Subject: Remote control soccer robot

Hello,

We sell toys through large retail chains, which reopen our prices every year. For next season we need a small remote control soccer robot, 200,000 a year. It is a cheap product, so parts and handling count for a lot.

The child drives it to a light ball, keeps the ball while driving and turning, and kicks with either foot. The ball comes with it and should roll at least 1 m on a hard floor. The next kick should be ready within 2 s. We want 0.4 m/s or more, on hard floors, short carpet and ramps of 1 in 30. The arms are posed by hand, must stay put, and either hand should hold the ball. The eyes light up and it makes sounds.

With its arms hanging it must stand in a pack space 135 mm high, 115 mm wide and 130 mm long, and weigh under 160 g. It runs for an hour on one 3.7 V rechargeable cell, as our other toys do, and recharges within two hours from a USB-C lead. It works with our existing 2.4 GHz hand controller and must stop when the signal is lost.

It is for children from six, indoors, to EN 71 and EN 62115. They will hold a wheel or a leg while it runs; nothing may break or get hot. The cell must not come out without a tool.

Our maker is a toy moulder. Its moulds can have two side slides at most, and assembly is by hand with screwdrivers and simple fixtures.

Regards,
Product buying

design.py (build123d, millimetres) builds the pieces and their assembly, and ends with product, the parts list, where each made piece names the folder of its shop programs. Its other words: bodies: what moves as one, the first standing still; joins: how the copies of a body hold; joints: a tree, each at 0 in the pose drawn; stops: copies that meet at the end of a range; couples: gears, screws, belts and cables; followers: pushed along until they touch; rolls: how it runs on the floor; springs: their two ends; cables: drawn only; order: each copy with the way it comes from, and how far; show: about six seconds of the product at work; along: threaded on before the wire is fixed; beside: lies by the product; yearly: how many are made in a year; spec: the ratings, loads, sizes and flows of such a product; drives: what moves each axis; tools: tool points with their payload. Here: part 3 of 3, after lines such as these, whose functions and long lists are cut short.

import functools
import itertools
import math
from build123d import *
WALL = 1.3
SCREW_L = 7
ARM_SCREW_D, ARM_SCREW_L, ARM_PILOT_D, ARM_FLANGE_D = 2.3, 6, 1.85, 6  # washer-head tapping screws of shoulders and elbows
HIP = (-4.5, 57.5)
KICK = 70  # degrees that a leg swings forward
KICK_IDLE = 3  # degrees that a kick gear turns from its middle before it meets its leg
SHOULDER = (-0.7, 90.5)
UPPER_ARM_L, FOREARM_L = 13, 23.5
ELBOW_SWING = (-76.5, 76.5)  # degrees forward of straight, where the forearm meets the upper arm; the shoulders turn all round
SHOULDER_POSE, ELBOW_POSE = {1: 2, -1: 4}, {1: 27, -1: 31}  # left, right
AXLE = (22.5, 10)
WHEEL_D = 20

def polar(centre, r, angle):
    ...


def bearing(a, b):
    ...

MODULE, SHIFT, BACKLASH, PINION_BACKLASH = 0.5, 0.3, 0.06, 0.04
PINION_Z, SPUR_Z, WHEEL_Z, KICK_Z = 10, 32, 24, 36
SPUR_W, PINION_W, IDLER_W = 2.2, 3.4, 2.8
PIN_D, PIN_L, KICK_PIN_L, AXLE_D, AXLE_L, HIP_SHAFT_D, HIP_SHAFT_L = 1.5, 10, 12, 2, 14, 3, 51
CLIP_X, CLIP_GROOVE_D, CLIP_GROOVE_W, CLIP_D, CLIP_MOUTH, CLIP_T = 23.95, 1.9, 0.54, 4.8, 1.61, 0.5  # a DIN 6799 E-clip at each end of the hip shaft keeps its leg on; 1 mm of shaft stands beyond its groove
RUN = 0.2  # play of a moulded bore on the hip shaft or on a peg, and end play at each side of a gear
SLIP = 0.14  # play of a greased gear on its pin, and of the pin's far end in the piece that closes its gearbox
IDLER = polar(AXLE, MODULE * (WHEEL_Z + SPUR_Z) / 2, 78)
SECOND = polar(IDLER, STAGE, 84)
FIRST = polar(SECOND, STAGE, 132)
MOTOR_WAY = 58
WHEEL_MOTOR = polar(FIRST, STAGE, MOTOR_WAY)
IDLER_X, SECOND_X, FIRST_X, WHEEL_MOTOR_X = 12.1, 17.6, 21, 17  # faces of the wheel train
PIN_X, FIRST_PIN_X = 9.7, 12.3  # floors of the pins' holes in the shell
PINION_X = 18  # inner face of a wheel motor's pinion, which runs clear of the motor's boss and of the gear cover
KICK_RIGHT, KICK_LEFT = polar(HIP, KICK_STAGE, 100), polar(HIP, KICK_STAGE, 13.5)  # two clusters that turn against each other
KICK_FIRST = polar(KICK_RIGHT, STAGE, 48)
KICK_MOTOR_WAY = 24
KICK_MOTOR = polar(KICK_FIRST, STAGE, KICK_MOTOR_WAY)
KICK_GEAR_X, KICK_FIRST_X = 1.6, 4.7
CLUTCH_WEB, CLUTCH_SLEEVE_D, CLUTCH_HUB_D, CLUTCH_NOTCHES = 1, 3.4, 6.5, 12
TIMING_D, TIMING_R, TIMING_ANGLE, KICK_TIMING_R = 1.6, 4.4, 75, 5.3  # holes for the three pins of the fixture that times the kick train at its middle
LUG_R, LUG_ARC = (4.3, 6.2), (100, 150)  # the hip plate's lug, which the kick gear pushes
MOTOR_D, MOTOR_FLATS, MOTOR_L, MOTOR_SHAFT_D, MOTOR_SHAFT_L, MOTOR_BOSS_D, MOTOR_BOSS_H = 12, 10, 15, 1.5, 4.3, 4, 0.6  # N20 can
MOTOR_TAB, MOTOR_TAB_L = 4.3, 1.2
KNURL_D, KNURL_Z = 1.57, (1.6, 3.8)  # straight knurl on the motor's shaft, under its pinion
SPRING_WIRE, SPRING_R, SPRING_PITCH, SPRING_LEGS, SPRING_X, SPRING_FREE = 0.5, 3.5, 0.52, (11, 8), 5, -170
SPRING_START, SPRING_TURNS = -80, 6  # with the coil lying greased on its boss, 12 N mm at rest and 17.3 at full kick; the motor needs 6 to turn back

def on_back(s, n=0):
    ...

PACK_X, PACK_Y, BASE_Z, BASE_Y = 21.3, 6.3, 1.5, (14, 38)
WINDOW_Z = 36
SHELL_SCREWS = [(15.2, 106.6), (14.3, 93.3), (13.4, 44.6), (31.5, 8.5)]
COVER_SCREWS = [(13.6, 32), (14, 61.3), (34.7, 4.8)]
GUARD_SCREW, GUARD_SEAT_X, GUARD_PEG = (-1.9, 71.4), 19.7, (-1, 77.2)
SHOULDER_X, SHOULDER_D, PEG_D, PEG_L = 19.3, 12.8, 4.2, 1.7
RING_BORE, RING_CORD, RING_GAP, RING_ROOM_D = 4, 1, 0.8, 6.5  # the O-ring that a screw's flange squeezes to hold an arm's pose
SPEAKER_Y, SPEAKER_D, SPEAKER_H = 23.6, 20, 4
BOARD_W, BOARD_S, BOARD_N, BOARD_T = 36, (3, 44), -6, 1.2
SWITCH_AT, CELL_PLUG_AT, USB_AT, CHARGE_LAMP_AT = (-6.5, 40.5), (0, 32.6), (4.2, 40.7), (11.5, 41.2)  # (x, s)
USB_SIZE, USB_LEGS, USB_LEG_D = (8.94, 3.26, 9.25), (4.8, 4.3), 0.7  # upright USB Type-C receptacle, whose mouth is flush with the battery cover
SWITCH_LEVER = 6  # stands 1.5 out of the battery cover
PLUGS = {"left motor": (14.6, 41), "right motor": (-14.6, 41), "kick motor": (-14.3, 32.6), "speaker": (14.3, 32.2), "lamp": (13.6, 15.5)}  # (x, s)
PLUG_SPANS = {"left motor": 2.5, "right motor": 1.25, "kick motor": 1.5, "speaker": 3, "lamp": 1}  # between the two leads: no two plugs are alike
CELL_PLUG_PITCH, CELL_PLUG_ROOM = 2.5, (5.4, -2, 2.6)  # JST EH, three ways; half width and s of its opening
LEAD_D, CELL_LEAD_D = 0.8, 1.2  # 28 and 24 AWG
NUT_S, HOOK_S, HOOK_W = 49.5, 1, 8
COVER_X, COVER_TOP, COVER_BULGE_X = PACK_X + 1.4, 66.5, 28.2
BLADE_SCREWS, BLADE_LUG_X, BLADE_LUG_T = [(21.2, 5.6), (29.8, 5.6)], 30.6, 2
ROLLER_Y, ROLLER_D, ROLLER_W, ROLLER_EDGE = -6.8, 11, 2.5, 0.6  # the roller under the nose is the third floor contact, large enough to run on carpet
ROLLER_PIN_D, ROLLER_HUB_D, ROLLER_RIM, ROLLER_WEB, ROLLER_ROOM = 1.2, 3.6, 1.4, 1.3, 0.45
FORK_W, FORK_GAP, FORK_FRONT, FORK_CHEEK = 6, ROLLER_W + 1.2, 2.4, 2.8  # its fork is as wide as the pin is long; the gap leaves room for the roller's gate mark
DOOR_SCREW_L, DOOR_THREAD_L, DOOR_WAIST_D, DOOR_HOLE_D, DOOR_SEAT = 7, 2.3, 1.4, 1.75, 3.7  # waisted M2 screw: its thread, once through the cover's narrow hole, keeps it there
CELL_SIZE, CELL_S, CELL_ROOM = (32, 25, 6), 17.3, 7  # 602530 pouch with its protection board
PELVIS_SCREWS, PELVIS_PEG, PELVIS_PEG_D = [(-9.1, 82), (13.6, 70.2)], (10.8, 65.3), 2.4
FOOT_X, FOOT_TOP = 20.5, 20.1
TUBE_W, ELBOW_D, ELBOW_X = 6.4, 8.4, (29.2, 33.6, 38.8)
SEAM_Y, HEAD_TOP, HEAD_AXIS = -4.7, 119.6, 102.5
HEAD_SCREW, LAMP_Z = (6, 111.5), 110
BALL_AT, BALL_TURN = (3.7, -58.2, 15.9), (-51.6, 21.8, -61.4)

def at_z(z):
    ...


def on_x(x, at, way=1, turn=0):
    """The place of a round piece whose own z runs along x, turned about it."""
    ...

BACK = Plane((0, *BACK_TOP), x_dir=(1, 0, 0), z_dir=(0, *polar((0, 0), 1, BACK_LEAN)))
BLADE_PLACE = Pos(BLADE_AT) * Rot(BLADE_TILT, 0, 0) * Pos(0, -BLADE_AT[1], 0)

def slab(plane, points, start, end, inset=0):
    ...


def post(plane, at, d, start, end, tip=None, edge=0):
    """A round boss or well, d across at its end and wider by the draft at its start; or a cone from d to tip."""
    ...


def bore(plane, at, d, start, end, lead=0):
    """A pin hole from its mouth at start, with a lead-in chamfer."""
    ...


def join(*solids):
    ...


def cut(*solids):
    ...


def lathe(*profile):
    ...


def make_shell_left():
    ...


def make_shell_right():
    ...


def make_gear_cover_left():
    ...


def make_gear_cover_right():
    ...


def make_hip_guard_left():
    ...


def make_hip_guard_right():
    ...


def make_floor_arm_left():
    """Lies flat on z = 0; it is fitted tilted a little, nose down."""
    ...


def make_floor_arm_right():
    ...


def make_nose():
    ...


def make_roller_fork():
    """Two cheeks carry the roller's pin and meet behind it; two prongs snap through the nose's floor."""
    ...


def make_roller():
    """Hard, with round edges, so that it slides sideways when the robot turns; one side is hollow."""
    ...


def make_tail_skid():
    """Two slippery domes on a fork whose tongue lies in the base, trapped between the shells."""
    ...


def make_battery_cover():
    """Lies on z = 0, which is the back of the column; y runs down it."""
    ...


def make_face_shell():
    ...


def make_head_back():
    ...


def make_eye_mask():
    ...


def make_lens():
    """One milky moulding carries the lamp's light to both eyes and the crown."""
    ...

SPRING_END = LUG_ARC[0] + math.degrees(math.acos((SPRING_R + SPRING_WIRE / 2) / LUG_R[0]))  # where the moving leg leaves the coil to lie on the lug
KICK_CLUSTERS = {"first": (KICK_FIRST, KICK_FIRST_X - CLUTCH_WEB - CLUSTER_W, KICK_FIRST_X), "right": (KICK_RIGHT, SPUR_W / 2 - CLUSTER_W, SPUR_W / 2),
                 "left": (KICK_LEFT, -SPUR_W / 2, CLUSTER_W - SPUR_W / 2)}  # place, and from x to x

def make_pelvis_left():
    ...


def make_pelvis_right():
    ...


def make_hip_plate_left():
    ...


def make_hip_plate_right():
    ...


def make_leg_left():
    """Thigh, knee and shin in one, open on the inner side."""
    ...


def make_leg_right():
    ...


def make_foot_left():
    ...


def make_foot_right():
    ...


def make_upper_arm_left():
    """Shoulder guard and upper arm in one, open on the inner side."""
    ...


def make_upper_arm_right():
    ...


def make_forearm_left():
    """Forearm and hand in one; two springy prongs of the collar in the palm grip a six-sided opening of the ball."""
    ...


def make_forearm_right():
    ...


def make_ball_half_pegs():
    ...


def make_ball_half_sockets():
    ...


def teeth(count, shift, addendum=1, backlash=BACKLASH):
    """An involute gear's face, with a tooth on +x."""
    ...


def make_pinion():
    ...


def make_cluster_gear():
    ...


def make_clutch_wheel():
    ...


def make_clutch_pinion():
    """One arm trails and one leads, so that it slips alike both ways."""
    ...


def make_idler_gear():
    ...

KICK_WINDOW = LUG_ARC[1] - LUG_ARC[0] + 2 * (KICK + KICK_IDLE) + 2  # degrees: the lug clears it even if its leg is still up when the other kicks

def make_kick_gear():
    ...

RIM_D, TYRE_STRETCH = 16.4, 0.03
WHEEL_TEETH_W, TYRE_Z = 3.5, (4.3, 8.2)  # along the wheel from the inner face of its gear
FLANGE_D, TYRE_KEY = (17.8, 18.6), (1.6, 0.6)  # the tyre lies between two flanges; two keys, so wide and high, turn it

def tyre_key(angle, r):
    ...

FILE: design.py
@functools.cache
def make_wheel():
    wide = PACK_X - RUN - IDLER_X
    with BuildPart() as wheel:
        extrude(teeth(WHEEL_Z, SHIFT, 0.9), WHEEL_TEETH_W)
        with BuildSketch(Plane.XZ):  # web, hub, and the rim with its flanges
            inner, outer, rim = FLANGE_D[0] / 2, FLANGE_D[1] / 2, RIM_D / 2
            Polygon((0, WHEEL_TEETH_W), (inner, WHEEL_TEETH_W), (inner, TYRE_Z[0]), (rim, TYRE_Z[0]), (rim, TYRE_Z[1]), (outer, TYRE_Z[1]), (outer, wide), (rim - 1.1, wide),
                    (rim - 1.2, WHEEL_TEETH_W + 1.2), (2.25, WHEEL_TEETH_W + 1.2), (2.15, wide), (0, wide), align=None)
        revolve(axis=Axis.Z)
        join(*(slab(at_z, tyre_key(a, rim), *TYRE_Z) for a in (0, 180)))
        cut(bore(at_z, (0, 0), AXLE_D + SLIP, 0, wide, 0.2), post(at_z, (0, 0), 8.4, -1, WHEEL_TEETH_W - 0.2) - post(at_z, (0, 0), 4.4, WHEEL_TEETH_W + 1, -2))
    return wheel.part


def make_tyre():
    r = RIM_D / 2 * (1 - TYRE_STRETCH)
    with BuildPart() as tyre:
        with Locations((0, 0, sum(TYRE_Z) / 2)):
            Cylinder(WHEEL_D / 2, TYRE_Z[1] - TYRE_Z[0])
            fillet(tyre.edges().filter_by(GeomType.CIRCLE), 0.6)
            Hole(r)
        cut(*(slab(at_z, tyre_key(a, r), *TYRE_Z) for a in (0, 180)))
    return tyre.part


SPRING_WOUND = (SPRING_START - SPRING_END) % 360 + 360 * SPRING_TURNS
SPRING_LONG = SPRING_PITCH * SPRING_WOUND / 360

def spring_line():
    """Centre line of the return spring about z: fixed leg, coil, moving leg."""
    coil = Edge.make_helix(SPRING_PITCH, SPRING_LONG, SPRING_R, lefthand=True).rotate(Axis.Z, SPRING_START)
    return [Edge.make_line(coil @ 0 - (coil % 0) * SPRING_LEGS[0], coil @ 0), coil, Edge.make_line(coil @ 1, coil @ 1 + (coil % 1) * SPRING_LEGS[1])]


@functools.cache
def make_return_spring():
    fixed, coil, moving = spring_line()
    with BuildPart() as spring:
        path = Wire([fixed, *(coil.trim(k / 11, (k + 1) / 11) for k in range(11)), moving])
        with BuildSketch(Plane(fixed @ 0, z_dir=fixed % 0)):
            Circle(SPRING_WIRE / 2)
        sweep(path=path)
    return spring.part


def shaft_profile(grooves=True):
    """(r, z) round the hip shaft, from its middle plane both ways."""
    r, end = HIP_SHAFT_D / 2, HIP_SHAFT_L / 2
    groove = [(r, CLIP_X), (CLIP_GROOVE_D / 2, CLIP_X), (CLIP_GROOVE_D / 2, CLIP_X + CLIP_GROOVE_W), (r, CLIP_X + CLIP_GROOVE_W)]
    half = [*groove * grooves, (r, end - 0.2), (r - 0.2, end), (0, end)]
    return [*((u, -z) for u, z in half[::-1]), *half]


def make_hip_shaft():
    return lathe(*shaft_profile())


# ---- Board, pads and bought parts
SWITCH_PINS, SWITCH_PEGS, SWITCH_HOLES, BOARD_R = (-2, 0, 2), (-4.1, 4.1), (0.9, 1.5), 1


def make_main_board():
    """Its parts face forward; x is the robot's, y runs up the back of the column."""
    with BuildPart() as board:
        with BuildSketch():
            with Locations((0, -sum(BOARD_S) / 2)):
                RectangleRounded(BOARD_W, BOARD_S[1] - BOARD_S[0], BOARD_R)
            for places, d in zip((SWITCH_PINS, SWITCH_PEGS), SWITCH_HOLES):
                with Locations(*((SWITCH_AT[0] + x, -SWITCH_AT[1]) for x in places)):
                    Circle(d / 2, mode=Mode.SUBTRACT)
            with Locations((USB_AT[0], -USB_AT[1])), GridLocations(*USB_LEGS, 2, 2):
                Circle(USB_LEG_D / 2, mode=Mode.SUBTRACT)
        extrude(amount=BOARD_T)
    return board.part


MOTOR_PAD, CELL_PAD, PAD_R = (5, 5, 4), (28, 20, 1.5), 1.5  # squeezed by a third, to 2.8 between the wheel motors and to 1 over the cell


def foam(size):
    with BuildPart() as piece:
        with BuildSketch():
            RectangleRounded(*size[:2], PAD_R)
        extrude(amount=size[2])
    return piece.part


def make_motor_pad():
    return foam(MOTOR_PAD)


def make_cell_pad():
    return foam(CELL_PAD)


def make_motor():
    """N20 can: its face on z = 0, its flats toward x."""
    with BuildPart() as can:
        with BuildSketch():
            Circle(MOTOR_D / 2)
            Rectangle(MOTOR_FLATS, MOTOR_D + 1, mode=Mode.INTERSECT)
        extrude(amount=-MOTOR_L)
        join(bore(at_z, (0, 0), MOTOR_BOSS_D, -MOTOR_L - MOTOR_BOSS_H, MOTOR_BOSS_H))
        with Locations(*((0, way * MOTOR_TAB, -MOTOR_L) for way in (1, -1))):
            Box(1.4, 0.3, 2 * MOTOR_TAB_L)
        cut(bore(at_z, (0, 0), MOTOR_SHAFT_D + 0.04, 1, 1 - MOTOR_L), bore(at_z, (0, 0), 8.1, -1.5, 2.5 - MOTOR_L))
    return can.part


def make_motor_rotor():
    with BuildPart() as rotor:
        join(bore(at_z, (0, 0), MOTOR_SHAFT_D, MOTOR_SHAFT_L, 1.2 - MOTOR_L), bore(at_z, (0, 0), 7.7, -1.6, 2.6 - MOTOR_L))
        with BuildSketch(at_z(KNURL_Z[0])):
            with PolarLocations(KNURL_D / 2 - 0.15, 10):
                RegularPolygon(0.15, 4)
        extrude(amount=KNURL_Z[1] - KNURL_Z[0])
    return rotor.part


def make_cell():
    with BuildPart() as cell:
        Box(*CELL_SIZE, align=(Align.CENTER, Align.CENTER, Align.MIN))
        fillet(cell.edges().filter_by(Axis.X), 1.5)
    return cell.part


def make_switch_body():
    with BuildPart() as body:
        Box(8.6, 4.4, 4.5, align=(Align.CENTER, Align.CENTER, Align.MIN))
        with Locations((0, 0, 4.5)):
            Box(4.2, 1.7, 2, mode=Mode.SUBTRACT)
        with Locations(*((x, 0, -1.2) for x in SWITCH_PINS)):
            Box(0.6, 0.4, 4)
        with Locations(*((x, 0, -1) for x in SWITCH_PEGS)):
            Box(0.3, 1.1, 4)
    return body.part


def make_switch_lever():
    with BuildPart() as lever:
        with Locations((-1, 0, 3.55)):
            Box(2, 1.5, SWITCH_LEVER + 0.95, align=(Align.CENTER, Align.CENTER, Align.MIN))
    return lever.part


def make_charging_socket():
    wide, thick, high = USB_SIZE
    with BuildPart() as socket:
        with BuildSketch():
            RectangleRounded(wide, thick, 1.5)
        extrude(amount=high)
        with BuildSketch(at_z(high)):  # the mouth round its tongue
            SlotOverall(8.34, 2.56)
            Rectangle(6.7, 0.7, mode=Mode.SUBTRACT)
        extrude(amount=-6.2, mode=Mode.SUBTRACT)
        with GridLocations(*USB_LEGS, 2, 2):
            Box(0.5, 0.3, 3)
        with GridLocations(USB_LEGS[0], 0, 2, 1):
            Box(0.5, USB_LEGS[1], 1, align=(Align.CENTER, Align.CENTER, Align.MIN))
    return socket.part


def make_speaker():
    r = SPEAKER_D / 2
    return lathe((0, -0.8), (3.6, -1.4), (r - 1.6, -0.5), (r - 1.6, 0), (r, 0), (r, -1), (r - 1.9, -1), (7.5, -2.5), (5, -2.5), (5, -SPEAKER_H), (0, -SPEAKER_H))


def make_lamp():
    with BuildPart() as lamp:
        add(lathe((0, 0), (1.9, 0), (1.9, 1), (1.5, 1), (1.5, 3.66), (0, 3.66)))
        with Locations((0, 0, 3.66)):
            Sphere(1.49)
        with Locations((-1.27, 0, -2), (1.27, 0, -2)):
            Box(0.5, 0.5, 4)
    return lamp.part


def dowel(d, length):
    c = d / 10
    return lathe((0, 0), (d / 2 - c, 0), (d / 2, c), (d / 2, length - c), (d / 2 - c, length), (0, length))


def pan_screw(length, head, flange=0, point=1.6, d=2, waist=()):
    with BuildPart() as screw:
        shank = [(0, -length), (d / 2 - point / 2, -length), (d / 2, point - length), *(waist or [(d / 2, 0)])]
        add(lathe(*shank, *(((flange / 2, 0), (flange / 2, 0.4), (head / 2, 0.4)) if flange else ((head / 2, 0),)), (head / 2, 0.9), (1.3, 1.6), (0, 1.6)))
        with Locations((0, 0, 1.6)):  # cross recess
            Box(2, 0.5, 1.8, mode=Mode.SUBTRACT)
            Box(0.5, 2, 1.8, mode=Mode.SUBTRACT)
    return screw.part


def make_captive_screw():
    end = DOOR_THREAD_L - DOOR_SCREW_L
    return pan_screw(DOOR_SCREW_L, 4, point=0.25, waist=[(1, end), (DOOR_WAIST_D / 2, end), (DOOR_WAIST_D / 2, 0)])


def make_hip_clip():
    """DIN 6799 E-clip, its mouth toward -y."""
    with BuildPart() as clip:
        with BuildSketch():
            Circle(CLIP_D / 2)
            Circle(0.35 * CLIP_D, mode=Mode.SUBTRACT)
            with PolarLocations(1.4, 3, 90):  # three prongs reach the floor of the groove
                Rectangle(1.6, 1)
            Circle(CLIP_GROOVE_D / 2, mode=Mode.SUBTRACT)
            Rectangle(CLIP_MOUTH, CLIP_D, align=(Align.CENTER, Align.MAX), mode=Mode.SUBTRACT)
        extrude(amount=CLIP_T)
    return clip.part


def make_friction_ring():
    with BuildPart() as ring:
        Torus((RING_BORE + RING_CORD) / 2, RING_CORD / 2)
    return ring.part


def make_nut():
    with BuildPart() as nut:
        with BuildSketch():
            RegularPolygon(2, 6, major_radius=False)
            Circle(1, mode=Mode.SUBTRACT)
        extrude(amount=1.6)
    return nut.part


# ---- Where the gears stand: each one's teeth fall into the gaps of the one before
def meshed(at, turn, count, other, other_count):
    line = bearing(at, other)
    return line + 180 + 180 / other_count - (turn - line) * count / other_count


IDLER_TURN = meshed(AXLE, 0, WHEEL_Z, IDLER, SPUR_Z)
SECOND_TURN = meshed(IDLER, IDLER_TURN, SPUR_Z, SECOND, PINION_Z)
FIRST_TURN = meshed(SECOND, SECOND_TURN, SPUR_Z, FIRST, PINION_Z)
PINION_TURN = meshed(FIRST, FIRST_TURN, SPUR_Z, WHEEL_MOTOR, PINION_Z)
KICK_GEAR_TURN = LUG_ARC[1] + KICK_IDLE - KICK_WINDOW / 2


def kick_turns():
    """Of all the ways the two clusters can mesh, the one that brings the right gear's window closest behind its lug."""
    ways = []
    for j, k in itertools.product(range(PINION_Z), range(SPUR_Z)):
        left = meshed(HIP, KICK_GEAR_TURN, KICK_Z, KICK_LEFT, PINION_Z) + 360 * j / PINION_Z
        right = meshed(KICK_LEFT, left, SPUR_Z, KICK_RIGHT, SPUR_Z) + 360 * k / SPUR_Z
        ways.append(((meshed(KICK_RIGHT, right, PINION_Z, HIP, KICK_Z) - KICK_GEAR_TURN) % (360 / KICK_Z), left, right))
    return min(ways)


KICK_SLACK, KICK_LEFT_TURN, KICK_RIGHT_TURN = kick_turns()
KICK_FIRST_TURN = meshed(KICK_RIGHT, KICK_RIGHT_TURN, SPUR_Z, KICK_FIRST, PINION_Z)
KICK_PINION_TURN = meshed(KICK_FIRST, KICK_FIRST_TURN, SPUR_Z, KICK_MOTOR, PINION_Z)
TIMING_PINS = [polar(HIP, KICK_TIMING_R, KICK_GEAR_TURN + 180),  # through both kick gears, and through each cluster on the side away from them
               *(max((polar(at, TIMING_R, turn + a) for a in (0, 180)), key=lambda p: math.dist(p, HIP))
                 for at, turn in ((KICK_LEFT, KICK_LEFT_TURN + TIMING_ANGLE), (KICK_RIGHT, KICK_RIGHT_TURN - TIMING_ANGLE)))]
WAYS = (1, -1)  # left, right


def shoulder_place(way):
    return Pos(0, *SHOULDER) * Rot(-SHOULDER_POSE[way], 0, 0)


def elbow_place(way):
    return shoulder_place(way) * Pos(0, 0, -UPPER_ARM_L) * Rot(-ELBOW_POSE[way], 0, 0)


def on_y(y, at, way):
    return Plane((at[0], y, at[1]), x_dir=(1, 0, 0), z_dir=(0, way, 0)).location


BOARD_PLACE = BACK.location * Pos(0, 0, BOARD_N) * Rot(180, 0, 0)
SWITCH_PLACE = BACK.location * Pos(*SWITCH_AT, BOARD_N)
BALL_PLACE = Location(BALL_AT, BALL_TURN)
HOME = Location()

if __name__ == "__main__":
    screw, flange_screw, gear_pin, axle = pan_screw(SCREW_L, 3.8), pan_screw(ARM_SCREW_L, 3.8, ARM_FLANGE_D, d=ARM_SCREW_D), dowel(PIN_D, PIN_L), dowel(AXLE_D, AXLE_L)
    motor, rotor, tyre, ring = make_motor(), make_motor_rotor(), make_tyre(), make_friction_ring()
    assembly = Compound(children=[
        HOME * make_shell_left(),  # Shell left-1
        HOME * make_shell_right(),  # Shell right-1
        HOME * make_gear_cover_left(),  # Gear cover left-1
        HOME * make_gear_cover_right(),  # Gear cover right-1
        HOME * make_hip_guard_left(),  # Hip guard left-1
        HOME * make_hip_guard_right(),  # Hip guard right-1
        BLADE_PLACE * make_floor_arm_left(),  # Floor arm left-1
        BLADE_PLACE * make_floor_arm_right(),  # Floor arm right-1
        HOME * make_nose(),  # Nose-1
        Pos(0, ROLLER_Y, 0) * make_roller_fork(),  # Roller fork-1
        on_x(0, (ROLLER_Y, ROLLER_D / 2)) * make_roller(),  # Nose roller-1
        on_x(-FORK_W / 2, (ROLLER_Y, ROLLER_D / 2)) * dowel(ROLLER_PIN_D, FORK_W),  # Roller pin-1
        HOME * make_tail_skid(),  # Tail skid-1
        BACK.location * make_battery_cover(),  # Battery cover-1
        HOME * make_face_shell(),  # Face shell-1
        HOME * make_head_back(),  # Head back-1
        HOME * make_eye_mask(),  # Eye mask-1
        HOME * make_lens(),  # Lens-1
        on_y(SEAM_Y + 0.7, (0, LAMP_Z), -1) * make_lamp(),  # Lamp-1
        HOME * make_pelvis_left(),  # Pelvis left-1
        HOME * make_pelvis_right(),  # Pelvis right-1
        HOME * make_hip_plate_left(),  # Hip plate left-1
        HOME * make_hip_plate_right(),  # Hip plate right-1
        HOME * make_leg_left(),  # Leg left-1
        HOME * make_leg_right(),  # Leg right-1
        Pos(FOOT_X, 0, 0) * make_foot_left(),  # Foot left-1
        Pos(-FOOT_X, 0, 0) * make_foot_right(),  # Foot right-1
        shoulder_place(1) * make_upper_arm_left(),  # Upper arm left-1
        shoulder_place(-1) * make_upper_arm_right(),  # Upper arm right-1
        elbow_place(1) * make_forearm_left(),  # Forearm left-1
        elbow_place(-1) * make_forearm_right(),  # Forearm right-1
        BALL_PLACE * make_ball_half_pegs(),  # Ball half with pegs-1
        BALL_PLACE * make_ball_half_sockets(),  # Ball half with sockets-1
        *[on_x(way * IDLER_X, AXLE, way) * make_wheel() for way in WAYS],  # Wheel
        *[on_x(way * IDLER_X, AXLE, way) * tyre for way in WAYS],  # Tyre
        *[on_x(way * IDLER_X, IDLER, way, IDLER_TURN) * make_idler_gear() for way in WAYS],  # Idler gear
        *[on_x(way * SECOND_X, SECOND, -way, SECOND_TURN) * make_cluster_gear() for way in WAYS],  # Cluster gear
        *[on_x(way * FIRST_X, FIRST, -way, FIRST_TURN) * make_cluster_gear() for way in WAYS],  # Cluster gear
        on_x(-SPUR_W / 2, KICK_LEFT, 1, KICK_LEFT_TURN) * make_cluster_gear(),  # Cluster gear-5
        on_x(SPUR_W / 2, KICK_RIGHT, -1, KICK_RIGHT_TURN) * make_cluster_gear(),  # Cluster gear-6
        on_x(KICK_FIRST_X, KICK_FIRST, -1, KICK_FIRST_TURN) * make_clutch_wheel(),  # Clutch wheel-1
        on_x(KICK_FIRST_X, KICK_FIRST, -1, KICK_FIRST_TURN) * make_clutch_pinion(),  # Clutch pinion-1
        *[on_x(way * KICK_GEAR_X, HIP, way, KICK_GEAR_TURN + KICK_SLACK * (way < 0)) * make_kick_gear() for way in WAYS],  # Kick gear
        *[on_x(x, HIP) * make_return_spring() for x in (SPRING_X, -SPRING_X - SPRING_LONG)],  # Return spring
        *[on_x(way * PINION_X, WHEEL_MOTOR, way, PINION_TURN) * make_pinion() for way in WAYS],  # Pinion
        on_x(KICK_FIRST_X - CLUTCH_WEB - IDLER_W + 0.3, KICK_MOTOR, 1, KICK_PINION_TURN) * make_pinion(),  # Pinion-3
        *[on_x(x, at, way, turn) * motor for x, at, way, turn in [*((way * WHEEL_MOTOR_X, WHEEL_MOTOR, way, MOTOR_WAY) for way in WAYS), (0, KICK_MOTOR, 1, KICK_MOTOR_WAY)]],  # Motor
        *[on_x(x, at, way) * rotor for x, at, way in [*((way * WHEEL_MOTOR_X, WHEEL_MOTOR, way) for way in WAYS), (0, KICK_MOTOR, 1)]],  # Motor rotor
        on_x(-MOTOR_PAD[2] / 2, WHEEL_MOTOR, 1, MOTOR_WAY) * make_motor_pad(),  # Motor pad-1
        *[on_x(way * x, at, way) * gear_pin for at, x in ((IDLER, PIN_X), (SECOND, PIN_X), (FIRST, FIRST_PIN_X)) for way in WAYS],  # Gear pin
        *[on_x((x0 + x1 - KICK_PIN_L) / 2, at) * dowel(PIN_D, KICK_PIN_L) for at, x0, x1 in KICK_CLUSTERS.values()],  # Kick gear pin
        *[on_x(way * PIN_X, AXLE, way) * axle for way in WAYS],  # Wheel axle
        on_x(0, HIP) * make_hip_shaft(),  # Hip shaft-1
        *[on_x(way * CLIP_X, HIP, way, 90 * way) * make_hip_clip() for way in WAYS],  # Hip clip
        BOARD_PLACE * make_main_board(),  # Main board-1
        SWITCH_PLACE * make_switch_body(),  # Slide switch body-1
        SWITCH_PLACE * make_switch_lever(),  # Slide switch lever-1
        BACK.location * Pos(*USB_AT, BOARD_N) * make_charging_socket(),  # Charging socket-1
        BACK.location * Pos(0, CELL_S, 0) * make_cell(),  # Cell-1
        BACK.location * Pos(0, CELL_S, CELL_ROOM - CELL_PAD[2]) * make_cell_pad(),  # Cell pad-1
        Location((0, SPEAKER_Y, WINDOW_Z + WALL), (180, 0, 0)) * make_speaker(),  # Speaker-1
        *[on_x(-2, at, -1) * screw for at in SHELL_SCREWS],  # Shell screw
        *[on_x(-2, at, -1) * screw for at in PELVIS_SCREWS],  # Pelvis screw
        *[on_x(way * COVER_X, at, way) * screw for way in WAYS for at in COVER_SCREWS],  # Gear cover screw
        *[on_x(way * GUARD_SEAT_X, GUARD_SCREW, way) * screw for way in WAYS],  # Hip guard screw
        *[on_x(way * (BLADE_LUG_X + BLADE_LUG_T), at, way) * screw for way in WAYS for at in BLADE_SCREWS],  # Floor arm screw
        *[on_y(SEAM_Y + 2, (way * HEAD_SCREW[0], HEAD_SCREW[1]), 1) * screw for way in WAYS],  # Head screw
        *[shoulder_place(way) * on_x(way * (SHOULDER_X - PEG_L - RING_GAP), (0, 0), -way) * flange_screw for way in WAYS],  # Shoulder screw
        *[elbow_place(way) * on_x(way * (ELBOW_X[1] - PEG_L - RING_GAP), (0, 0), -way) * flange_screw for way in WAYS],  # Elbow screw
        *[place(way) * on_x(way * (x - PEG_L - RING_GAP / 2), (0, 0)) * ring for place, x in ((shoulder_place, SHOULDER_X), (elbow_place, ELBOW_X[1])) for way in WAYS],  # Friction ring
        BACK.location * Pos(0, NUT_S, DOOR_SEAT) * make_captive_screw(),  # Battery cover screw-1
        BACK.location * Pos(0, NUT_S, -WALL - 1.6) * make_nut(),  # Battery cover nut-1
    ])

RED, GREY, BLUE, GEAR = "#d8261f plastic", "#b4b7b8 plastic", "#1550c0 plastic", "#f2f0e8 plastic"
MOULDED = {
    ("ABS", RED): ["Shell left", "Shell right", "Gear cover left", "Gear cover right", "Hip guard left", "Hip guard right", "Floor arm left", "Floor arm right", "Nose",
                   "Eye mask", "Ball half with pegs", "Ball half with sockets"],
    ("ABS", GREY): ["Battery cover", "Face shell", "Head back", "Pelvis left", "Pelvis right", "Hip plate left", "Hip plate right", "Leg left", "Leg right",
                    "Upper arm left", "Upper arm right", "Forearm left", "Forearm right"],
    ("ABS", BLUE): ["Foot left", "Foot right"],
    ("PS", "#ececf0 plastic"): ["Lens"],  # milky
    ("acetal (POM)", RED): ["Wheel", "Tail skid", "Roller fork", "Nose roller"],
    ("acetal (POM)", GEAR): ["Pinion", "Cluster gear", "Clutch wheel", "Clutch pinion", "Idler gear", "Kick gear"],
    ("rubber", "#c4bcb6 rubber"): ["Tyre"],
    ("foam", "black foam"): ["Motor pad", "Cell pad"],
    ("spring steel", "steel"): ["Return spring"],
    ("cold-heading steel C10C", "steel"): ["Hip shaft"],
    ("FR4", "green"): ["Main board"],
}
MOTOR = "brushed DC motor N20, 3.7 V, 14000 rpm, 0.9 A and 2 mN m stalled, knurled 1.5 mm shaft, suppressed by a ring varistor and 100 nF, leads and plug soldered on"
SWITCH = f"slide switch SPDT, 8.6 x 4.4, 2 mm travel, lever {SWITCH_LEVER}"
FLANGE_SCREW = {"bought": f"washer-head tapping screw {ARM_SCREW_D} x {ARM_SCREW_L}", "material": "steel", "finish": "nickel", "grams": 0.33,
                "threads": [{"male": True, "d": ARM_SCREW_D, "pitch": -1, "from": [0, 0, 0], "to": [0, 0, -ARM_SCREW_L]}]}
CAPTIVE_SCREW = {"bought": f"captive pan-head screw M2 x {DOOR_SCREW_L}, waisted shank", "material": "steel", "finish": "nickel", "grams": 0.22,
                 "threads": [{"male": True, "d": 2, "pitch": 0.4, "from": [0, 0, DOOR_THREAD_L - DOOR_SCREW_L], "to": [0, 0, -DOOR_SCREW_L]}]}
pieces = {name: {"folder": name.lower().replace(" ", "_"), "material": material, "finish": finish} for (material, finish), names in MOULDED.items() for name in names}
pieces["Return spring"]["flexible"] = True
pieces |= {name: {"bought": f"TAPPING 2x{SCREW_L}", "finish": "nickel"} for name in ("Shell screw", "Pelvis screw", "Gear cover screw", "Hip guard screw", "Floor arm screw", "Head screw")}
pieces |= {
    "Shoulder screw": FLANGE_SCREW, "Elbow screw": FLANGE_SCREW, "Friction ring": {"bought": f"ORING {RING_BORE}x{RING_CORD}"},
    "Battery cover screw": CAPTIVE_SCREW, "Battery cover nut": {"bought": "ISO4032 M2"},
    "Gear pin": {"bought": f"ISO2338 {PIN_D}x{PIN_L}"}, "Kick gear pin": {"bought": f"ISO2338 {PIN_D}x{KICK_PIN_L}"}, "Wheel axle": {"bought": f"ISO2338 {AXLE_D}x{AXLE_L}"},
    "Roller pin": {"bought": f"ISO2338 {ROLLER_PIN_D}x{FORK_W}"},
    "Hip clip": {"bought": "E-clip DIN 6799 1.9 x 0.5, groove 1.9 x 0.54", "material": "spring steel", "finish": "blackened spring steel", "grams": 0.039, "flexible": True},
    "Motor": {"bought": MOTOR, "material": "steel", "finish": "zinc steel", "grams": 3.8},
    "Motor rotor": {"bought": MOTOR, "material": "steel", "finish": "steel", "grams": 1.5},
    "Cell": {"bought": "lithium polymer pouch cell 602530, 3.7 V, 0.4 Ah, 15C, with protection board that trips at 6 A, 10k thermistor and keyed three-way JST EH plug",
             "material": "foil pouch, lithium polymer", "finish": "silver foil", "grams": 9},
    "Speaker": {"bought": "small loudspeaker 20 x 4, 32 ohm, 0.25 W, leads and plug soldered on", "material": "zinc steel", "finish": "zinc steel", "grams": 2.5},
    "Charging socket": {"bought": "USB Type-C receptacle, upright, 9.25 high, 5 V", "material": "stainless steel", "finish": "nickel", "grams": 0.9},
    "Lamp": {"bought": "LED 3", "finish": "clear red"},
    "Slide switch body": {"bought": SWITCH, "material": "zinc steel", "finish": "zinc steel", "grams": 0.37},
    "Slide switch lever": {"bought": SWITCH, "material": "pom", "finish": "black plastic", "grams": 0.05},
}

SIDES = {1: ("left", 1), -1: ("right", 2)}  # name, and number of its copies
bodies, joins, joints, stops, couples, followers, springs, drives = {"frame": []}, [], [], [], [], [], [], []


def hinge(name, copies, at, axis=-1, on="frame", **more):
    bodies[name] = copies
    joints.append({"name": name, "type": "hinge", "on": on, "moves": name, "at": list(at), "axis": [axis, 0, 0], **more})


def mesh(follower, driver, ratio, *between):
    couples.append({"follows": follower, "drive": driver, "ratio": -ratio, "between": list(between)})


def spot(place, *point):
    return [round(v, 2) for v in (place * Pos(*point)).position]


for way, (side, k) in SIDES.items():
    shell, pelvis, plate, leg, upper, fore = (f"{name} {side}-1" for name in ("Shell", "Pelvis", "Hip plate", "Leg", "Upper arm", "Forearm"))
    wheel, idler, second, first, hip = (f"{side} {name}" for name in ("wheel", "idler", "second gear", "first gear", "hip"))
    hinge(wheel, [f"Wheel-{k}", f"Tyre-{k}"], (way * 16, *AXLE), 1)
    hinge(idler, [f"Idler gear-{k}"], (way * 13, *IDLER), 1)
    hinge(second, [f"Cluster gear-{k}"], (way * 15, *SECOND), 1)
    hinge(first, [f"Cluster gear-{k + 2}"], (way * 18, *FIRST), 1)
    hinge(f"{side} rotor", [f"Motor rotor-{k}", f"Pinion-{k}"], (way * 10, *WHEEL_MOTOR), 1)
    mesh(idler, wheel, WHEEL_Z / SPUR_Z, f"Idler gear-{k}", f"Wheel-{k}")
    mesh(second, idler, SPUR_Z / PINION_Z, f"Cluster gear-{k}", f"Idler gear-{k}")
    mesh(first, second, SPUR_Z / PINION_Z, f"Cluster gear-{k + 2}", f"Cluster gear-{k}")
    mesh(f"{side} rotor", first, SPUR_Z / PINION_Z, f"Pinion-{k}", f"Cluster gear-{k + 2}")
    drives.append({"joint": wheel, "by": [f"Motor-{k}", f"Motor rotor-{k}"], "rated": 0.006, "peak": 0.025, "speed": 2900})  # 24.6 to 1, of which four meshes pass two thirds

    hinge(hip, [plate, leg, f"Foot {side}-1"], (way * 17, *HIP), range=[0, KICK])
    followers.append({"joint": hip, "between": [plate, f"Kick gear-{k}"], "toward": -1})
    stops += [{"joint": hip, "at": at, "between": [plate, pelvis]} for at in (0, KICK)]
    fixed, _, moving = spring_line()
    seat = on_x(SPRING_X if way > 0 else -SPRING_X - SPRING_LONG, HIP)
    springs.append({"copy": f"Return spring-{k}", "from": ["frame", spot(seat, *(fixed @ 0))], "to": [hip, spot(seat, *(moving @ 1))]})

    hinge(f"{side} shoulder", [upper, f"Friction ring-{k}", f"Shoulder screw-{k}"], (way * SHOULDER_X, *SHOULDER), holds_by=[f"Friction ring-{k}", shell])
    swing = [end - ELBOW_POSE[way] for end in ELBOW_SWING]
    hinge(f"{side} elbow", [fore, f"Friction ring-{k + 2}", f"Elbow screw-{k}"], spot(elbow_place(way), way * ELBOW_X[1], 0, 0), on=f"{side} shoulder", range=swing,
          holds_by=[f"Friction ring-{k + 2}", upper])
    stops += [{"joint": f"{side} elbow", "at": at, "between": [fore, upper]} for at in swing]

    joins.append([f"Tyre-{k}", f"Wheel-{k}", "press"])  # it is stretched into the rim's groove
    # The pins' light press only steadies them for assembly: blind holes keep them, and its two clips keep the hip shaft.
    joins += [[f"Wheel axle-{k}", shell, "press"], *([f"Gear pin-{k + n}", shell, "press"] for n in (0, 2, 4)),
              [plate, leg, "glue"], [f"Foot {side}-1", leg, "snap"], ["Hip shaft-1", pelvis, "press"], [f"Hip clip-{k}", "Hip shaft-1", "snap"]]

# The kick gears turn against each other: one pushes its leg's lug, while the other's window runs free.
# A kick is a pulse of 0.06 s at the drive's peak, as long as the leg takes to its stop, where the clutch lets the rotor run out. Then the bridge shorts the winding:
# the leg's spring turns the braked train back in about a second, and it comes to rest within the idle angle, short of the other leg.
KICK_TURN = KICK + KICK_IDLE
hinge("kick", ["Kick gear-1"], (3, *HIP), range=[-KICK_TURN, KICK_TURN])
hinge("right kick gear", ["Kick gear-2"], (-3, *HIP))
hinge("left cluster", ["Cluster gear-5"], (0, *KICK_LEFT))
hinge("right cluster", ["Cluster gear-6"], (0, *KICK_RIGHT))
hinge("kick first gear", ["Clutch pinion-1", "Clutch wheel-1"], (0, *KICK_FIRST))
hinge("kick rotor", ["Motor rotor-3", "Pinion-3"], (-7, *KICK_MOTOR))
mesh("left cluster", "kick", KICK_Z / PINION_Z, "Cluster gear-5", "Kick gear-1")
mesh("right cluster", "left cluster", 1, "Cluster gear-6", "Cluster gear-5")
mesh("right kick gear", "right cluster", PINION_Z / KICK_Z, "Kick gear-2", "Cluster gear-6")
mesh("kick first gear", "right cluster", SPUR_Z / PINION_Z, "Clutch pinion-1", "Cluster gear-6")
mesh("kick rotor", "kick first gear", SPUR_Z / PINION_Z, "Pinion-3", "Clutch wheel-1")
drives.append({"joint": "kick", "by": ["Motor-3", "Motor rotor-3"], "rated": 0.015, "peak": 0.045, "speed": 900})  # 36.9 to 1, of which four meshes pass two thirds

hinge("nose roller", ["Nose roller-1"], (0, ROLLER_Y, ROLLER_D / 2), 1)
joins += [["Roller pin-1", "Roller fork-1", "press"], ["Roller fork-1", "Nose-1", "snap"]]  # the sides of the nose's socket keep the pin

bodies["power switch"] = ["Slide switch lever-1"]
joints.append({"name": "power switch", "type": "slide", "on": "frame", "moves": "power switch", "at": spot(SWITCH_PLACE, 0, 0, 4), "axis": [1, 0, 0], "range": [0, 2],
               "holds_by": ["Slide switch lever-1", "Slide switch body-1"]})
stops += [{"joint": "power switch", "at": at, "between": ["Slide switch lever-1", "Slide switch body-1"]} for at in (0, 2)]
joins += [*([f"Pinion-{k}", f"Motor rotor-{k}", "press"] for k in (1, 2, 3)), *([f"Kick gear pin-{k}", "Pelvis left-1", "press"] for k in (1, 2, 3)),
          ["Lamp-1", "Lens-1", "glue"], ["Eye mask-1", "Face shell-1", "glue"], ["Lens-1", "Face shell-1", "glue"],
          ["Ball half with pegs-1", "Ball half with sockets-1", "glue"], ["Slide switch body-1", "Main board-1", "solder"], ["Charging socket-1", "Main board-1", "solder"],
          ["Cell pad-1", "Battery cover-1", "glue"], ["Motor pad-1", "Motor-1", "glue"]]  # the two pads are self-adhesive

bodies["ball"] = ["Ball half with pegs-1", "Ball half with sockets-1"]
joints.append({"name": "ball", "type": "slide", "on": "frame", "moves": "ball", "at": list(BALL_AT), "axis": [0, -1, 0], "range": [0, 60], "loose": True})

# Electrics
#   VBAT   3.7 V from the protected cell (0.4 A mean; it gives 6 A) through plug BT1 (3 A) and the P-MOSFET (4 A) that the slide switch turns on.
#          All three motors stalled on a full cell take 2.5 A, which leaves the regulator 3.7 V.
#   +5V    from the USB-C socket J2 to the charger (0.26 A), which reads the cell's thermistor on BT1's third pin and lights D3 while it charges
#   +3V0   3.0 V, 30 mA from a regulator, for the controller and the 2.4 GHz radio
#   Wheel motors (0.1 A cruising, 0.2 A rated, 0.75 A stalled): an H-bridge each (1.8 A), plugs J3, J4. A PTC in each lead (holds 0.25 A, trips at 0.5) cuts off a wheel that is held.
#          The controller ramps them over 0.3 s, so that a reversal takes no more than a stall.
#   Kick motor (0.85 A falling to 0.25 through a pulse, which the controller's watchdog also ends): an H-bridge, plug J5
#   Speaker: transistor, plug J6.  Lamp: controller pin and resistor, plug D2, through the neck
#   There are no sensors, brakes or encoders; the switch cuts all drives, and they stop when the signal is lost.
cables = []


def lead(pole, *points, d=LEAD_D):
    cables.append({"d": d, "finish": {1: "red plastic", 0: "white plastic", -1: "black plastic"}[pole], "through": [["frame", [round(v, 2) for v in p]] for p in points]})


def plug(name, pole):
    """The first two points of a lead: at the board, and out of its plug."""
    x, s = PLUGS[name]
    return [(x + pole * PLUG_SPANS[name] / 2, *on_back(s, BOARD_N - BOARD_T - out)) for out in (0, 5.5)]


for pole in (1, -1):
    for way, (side, _) in SIDES.items():  # both leads pass between the cradle's fingers; one goes on between the motors to the far tab
        inner = pole * way < 0
        beside = [(way * 1.3, *polar(WHEEL_MOTOR, r, MOTOR_WAY + a)) for r, a in ([(8.4, 98), (MOTOR_TAB, 90)] if inner else [(8.4, 76), (4.2, 50), (4, 0), (4.2, -45), (MOTOR_TAB, -90)])]
        lead(pole, *plug(f"{side} motor", pole), *([(way * 11.4, 19, 60.2), (way * 5, 18.6, 58.4)] if inner else [(way * 13, 19, 62.6), (way * 5, 19.8, 60)]), *beside)
    tab = polar(KICK_MOTOR, MOTOR_TAB, KICK_MOTOR_WAY + pole * 90)
    lead(pole, *plug("kick motor", pole), *([(-14.5, 16.6, 73), (-17.5, 16.6, 78), (-17.5, 13.5, 84.6)] if pole > 0 else [(-16, 15.4, 70.4), (-16.6, 13.2, 73)]), (-MOTOR_L - 0.9, *tab))
    lead(pole, *plug("speaker", pole), (11.5 + pole * 0.6, 18.4, 66.6 - pole * 0.6), (7 + pole * 0.6, 20.2, 64), (3.6 + pole * 0.6, 19, 58), (3.6 + pole * 0.6, 16.4, 52),
         (3.6 + pole * 0.6, 17, 46.5), (3.5 + pole * 1.2, 17.8 + pole * 0.6, WINDOW_Z + WALL + 2.6))
    lead(pole, *plug("lamp", pole), (12 + pole * 0.6, 10 - pole * 0.3, 88.8), (6 + pole * 0.3, 3 - pole * 0.6, 88.3), (2 + pole * 0.6, -2.5 - pole * 0.4, 89.2),
         (pole * 1.27, -2, 100), (pole * 1.27, SEAM_Y + 4, LAMP_Z))
for pole, pin in ((1, 1), (-1, 0), (0, -1)):  # plus, minus, thermistor
    lead(pole, *((pin * CELL_PLUG_PITCH + x, *on_back(s, n)) for x, s, n in ((9, CELL_S + CELL_SIZE[1] / 2 - 0.5, 4.6), (5, 31.6, 5.4), (0.6, CELL_PLUG_AT[1], 4), (0, CELL_PLUG_AT[1], 0),
                                                                             (0, CELL_PLUG_AT[1], BOARD_N))), d=CELL_LEAD_D)


def put(*copies, way=None, travel=20, **more):
    return {"put": list(copies), **({"from": list(way), "travel": travel} if way else {}), **more}

def numbered(name, *numbers):
    return [f"{name}-{k}" for k in numbers]


LEFT, RIGHT, FRONT, REAR, UP, DOWN = (1, 0, 0), (-1, 0, 0), (0, -1, 0), (0, 1, 0), (0, 0, 1), (0, 0, -1)
OUT_OF_BACK, DOWN_THE_BACK = ([round(v, 4) for v in way] for way in (BACK.z_dir, BACK.y_dir))
order = [
    {"group": "head", "steps": [put("Face shell-1"), put("Eye mask-1", way=FRONT), put("Lens-1", way=REAR), put("Lamp-1", way=REAR), put("Head back-1", way=REAR),
                                put(*numbered("Head screw", 1, 2), way=REAR)]},
    *({"group": f"motor {k}", "steps": [put(f"Motor-{k}", f"Motor rotor-{k}"), put(f"Pinion-{k}", way=way, travel=8)]} for k, way in ((1, LEFT), (2, RIGHT), (3, LEFT))),
    *({"group": f"{side} leg", "steps": [put(f"Leg {side}-1"), put(f"Hip plate {side}-1", way=(-way, 0, 0)), put(f"Foot {side}-1", way=DOWN)]} for way, (side, k) in SIDES.items()),
    # Each spring goes into its own half, wound up between its two posts. The gears go onto the pins of the timing fixture.
    {"group": "pelvis lid", "steps": [put("Pelvis right-1"), put("Return spring-2", way=LEFT)]},
    {"group": "clutch", "steps": [put("Clutch wheel-1"), put("Clutch pinion-1", way=RIGHT, travel=8)]},
    {"group": "pelvis", "steps": [
        put("Pelvis left-1"), put("Return spring-1", way=RIGHT), put("Hip shaft-1", way=RIGHT, travel=50), put(*numbered("Kick gear pin", 1, 2, 3), way=RIGHT),
        put("Kick gear-1", way=RIGHT, travel=40), put("@clutch", way=RIGHT), put("Cluster gear-5", way=RIGHT), put("Cluster gear-6", way=RIGHT),
        put("Kick gear-2", way=RIGHT, travel=30), put("@pelvis lid", way=RIGHT, travel=30), put(*numbered("Pelvis screw", 1, 2), way=RIGHT),
        put("@motor 3", way=RIGHT, travel=25), put("@left leg", way=LEFT, travel=30), put("Hip clip-1", way=FRONT)]},
    *({"group": f"{side} arm", "steps": [put(f"Upper arm {side}-1"), put(f"Forearm {side}-1", way=(way, 0, 0)), put(f"Friction ring-{k + 2}", way=(-way, 0, 0)),
                                         put(f"Elbow screw-{k}", way=(-way, 0, 0))]} for way, (side, k) in SIDES.items()),
    *({"group": f"{side} half", "steps": [put(f"Shell {side}-1"), put(f"Hip guard {side}-1", way=(way, 0, 0)), put(f"Hip guard screw-{k}", way=(way, 0, 0)), put(f"@{side} arm", way=(way, 0, 0)),
                                          put(f"Friction ring-{k}", way=(-way, 0, 0), travel=30), put(f"Shoulder screw-{k}", way=(-way, 0, 0), travel=30)]}
      for way, (side, k) in SIDES.items()),
    # The board comes ready soldered, and so do motors, lamp and speaker with their leads.
    {"group": "board", "steps": [put("Main board-1"), put("Slide switch body-1", "Slide switch lever-1", way=OUT_OF_BACK), put("Charging socket-1", way=OUT_OF_BACK)]},
    {"group": "roller", "steps": [put("Roller fork-1"), put("Nose roller-1", way=DOWN, travel=14), put("Roller pin-1", way=LEFT, travel=8)]},
    {"group": "nose", "steps": [put("Nose-1"), put("@roller", way=DOWN)]},
    # The left half lies open side up. Wheel motors, speaker and lamp are plugged in before the pelvis covers the board, the kick motor after; no lead goes to the right half.
    put("@left half"), put("@motor 1", way=RIGHT, travel=40), put("Motor pad-1", way=RIGHT), put("@motor 2", way=RIGHT), put("Speaker-1", way=RIGHT, travel=30), put("Battery cover nut-1", way=RIGHT),
    put("Tail skid-1", way=RIGHT), put("@board", way=RIGHT, travel=40), put("@head", way=RIGHT, travel=30), put("@pelvis", way=RIGHT, travel=50), put("@nose", way=RIGHT, travel=30),
    put("@right leg", way=RIGHT, travel=30), put("Hip clip-2", way=FRONT), put("@right half", way=RIGHT, travel=40),
    put(*numbered("Shell screw", 1, 2, 3, 4), way=RIGHT, travel=30)]
for way, (side, k) in SIDES.items():
    out = (way, 0, 0)
    order += [
        put(f"Wheel axle-{k}", *numbered("Gear pin", k, k + 2, k + 4), way=out),
        {"group": f"{side} wheel", "steps": [put(f"Wheel-{k}"), put(f"Tyre-{k}", way=(-way, 0, 0))]},
        put(f"Idler gear-{k}", way=out), put(f"@{side} wheel", way=out), put(f"Cluster gear-{k}", way=out), put(f"Cluster gear-{k + 2}", way=out),
        put(f"Gear cover {side}-1", way=out, travel=12), put(*numbered("Gear cover screw", 3 * k - 2, 3 * k - 1, 3 * k), way=out, travel=12),
        put(f"Floor arm {side}-1", way=out), put(*numbered("Floor arm screw", 2 * k - 1, 2 * k), way=out)]
order += [
    {"group": "battery", "steps": [put("Battery cover-1"), put("Cell pad-1", way=[-v for v in OUT_OF_BACK]), put("Cell-1", way=[-v for v in OUT_OF_BACK])]},
    put("@battery", turn={"at": [0, *on_back(HOOK_S)], "axis": [1, 0, 0], "angle": 12}, path=[[1.1 * v for v in DOWN_THE_BACK], [20 * v for v in OUT_OF_BACK]]),  # hooked in, then swung shut
    put("Battery cover screw-1", way=OUT_OF_BACK),
    {"group": "ball", "steps": [put("Ball half with pegs-1"), put("Ball half with sockets-1", way=[round(v, 4) for v in -Plane(BALL_PLACE).z_dir], travel=6)]},
    put("@ball", way=UP, travel=40)]

product = {
    "name": "Remote-controlled soccer robot", "yearly": 200000, "pieces": pieces, "bodies": bodies, "joins": joins, "joints": joints, "stops": stops, "couples": couples,
    "followers": followers, "springs": springs, "drives": drives, "cables": cables, "order": order,
    "beside": ["Ball half with pegs-1", "Ball half with sockets-1"],
    "rolls": {"along": [0, -1, 0], "wheels": [["left wheel", "Tyre-1"], ["right wheel", "Tyre-2"], ["nose roller", "Nose roller-1"]]},
    "tools": [{"on": f"Foot {side}-1", "at": [way * 5, -17.3, 8], "payload_kg": 0.004} for way, (side, _) in SIDES.items()],
    "show": [{"light": True, "seconds": 0.3}, {"move": {"roll": 60}, "seconds": 1.2}, {"move": {"kick": 28}, "seconds": 0.25}, {"move": {"kick": KICK_TURN, "ball": 60}, "seconds": 0.35},
             {"move": {"kick": 0}, "seconds": 0.5}, {"move": {"kick": -KICK_TURN}, "seconds": 0.5}, {"move": {"kick": 0}, "seconds": 0.5},
             {"move": {"left shoulder": 90, "right shoulder": 90, "left elbow": 40, "right elbow": 40}, "seconds": 1.2},
             {"move": {"roll": 0, "left shoulder": 0, "right shoulder": 0, "left elbow": 0, "right elbow": 0}, "seconds": 1.2}],
    "spec": {"size": [None, None, 120], "grams": 142, "volts": 3.7, "run_hours": 1},
}
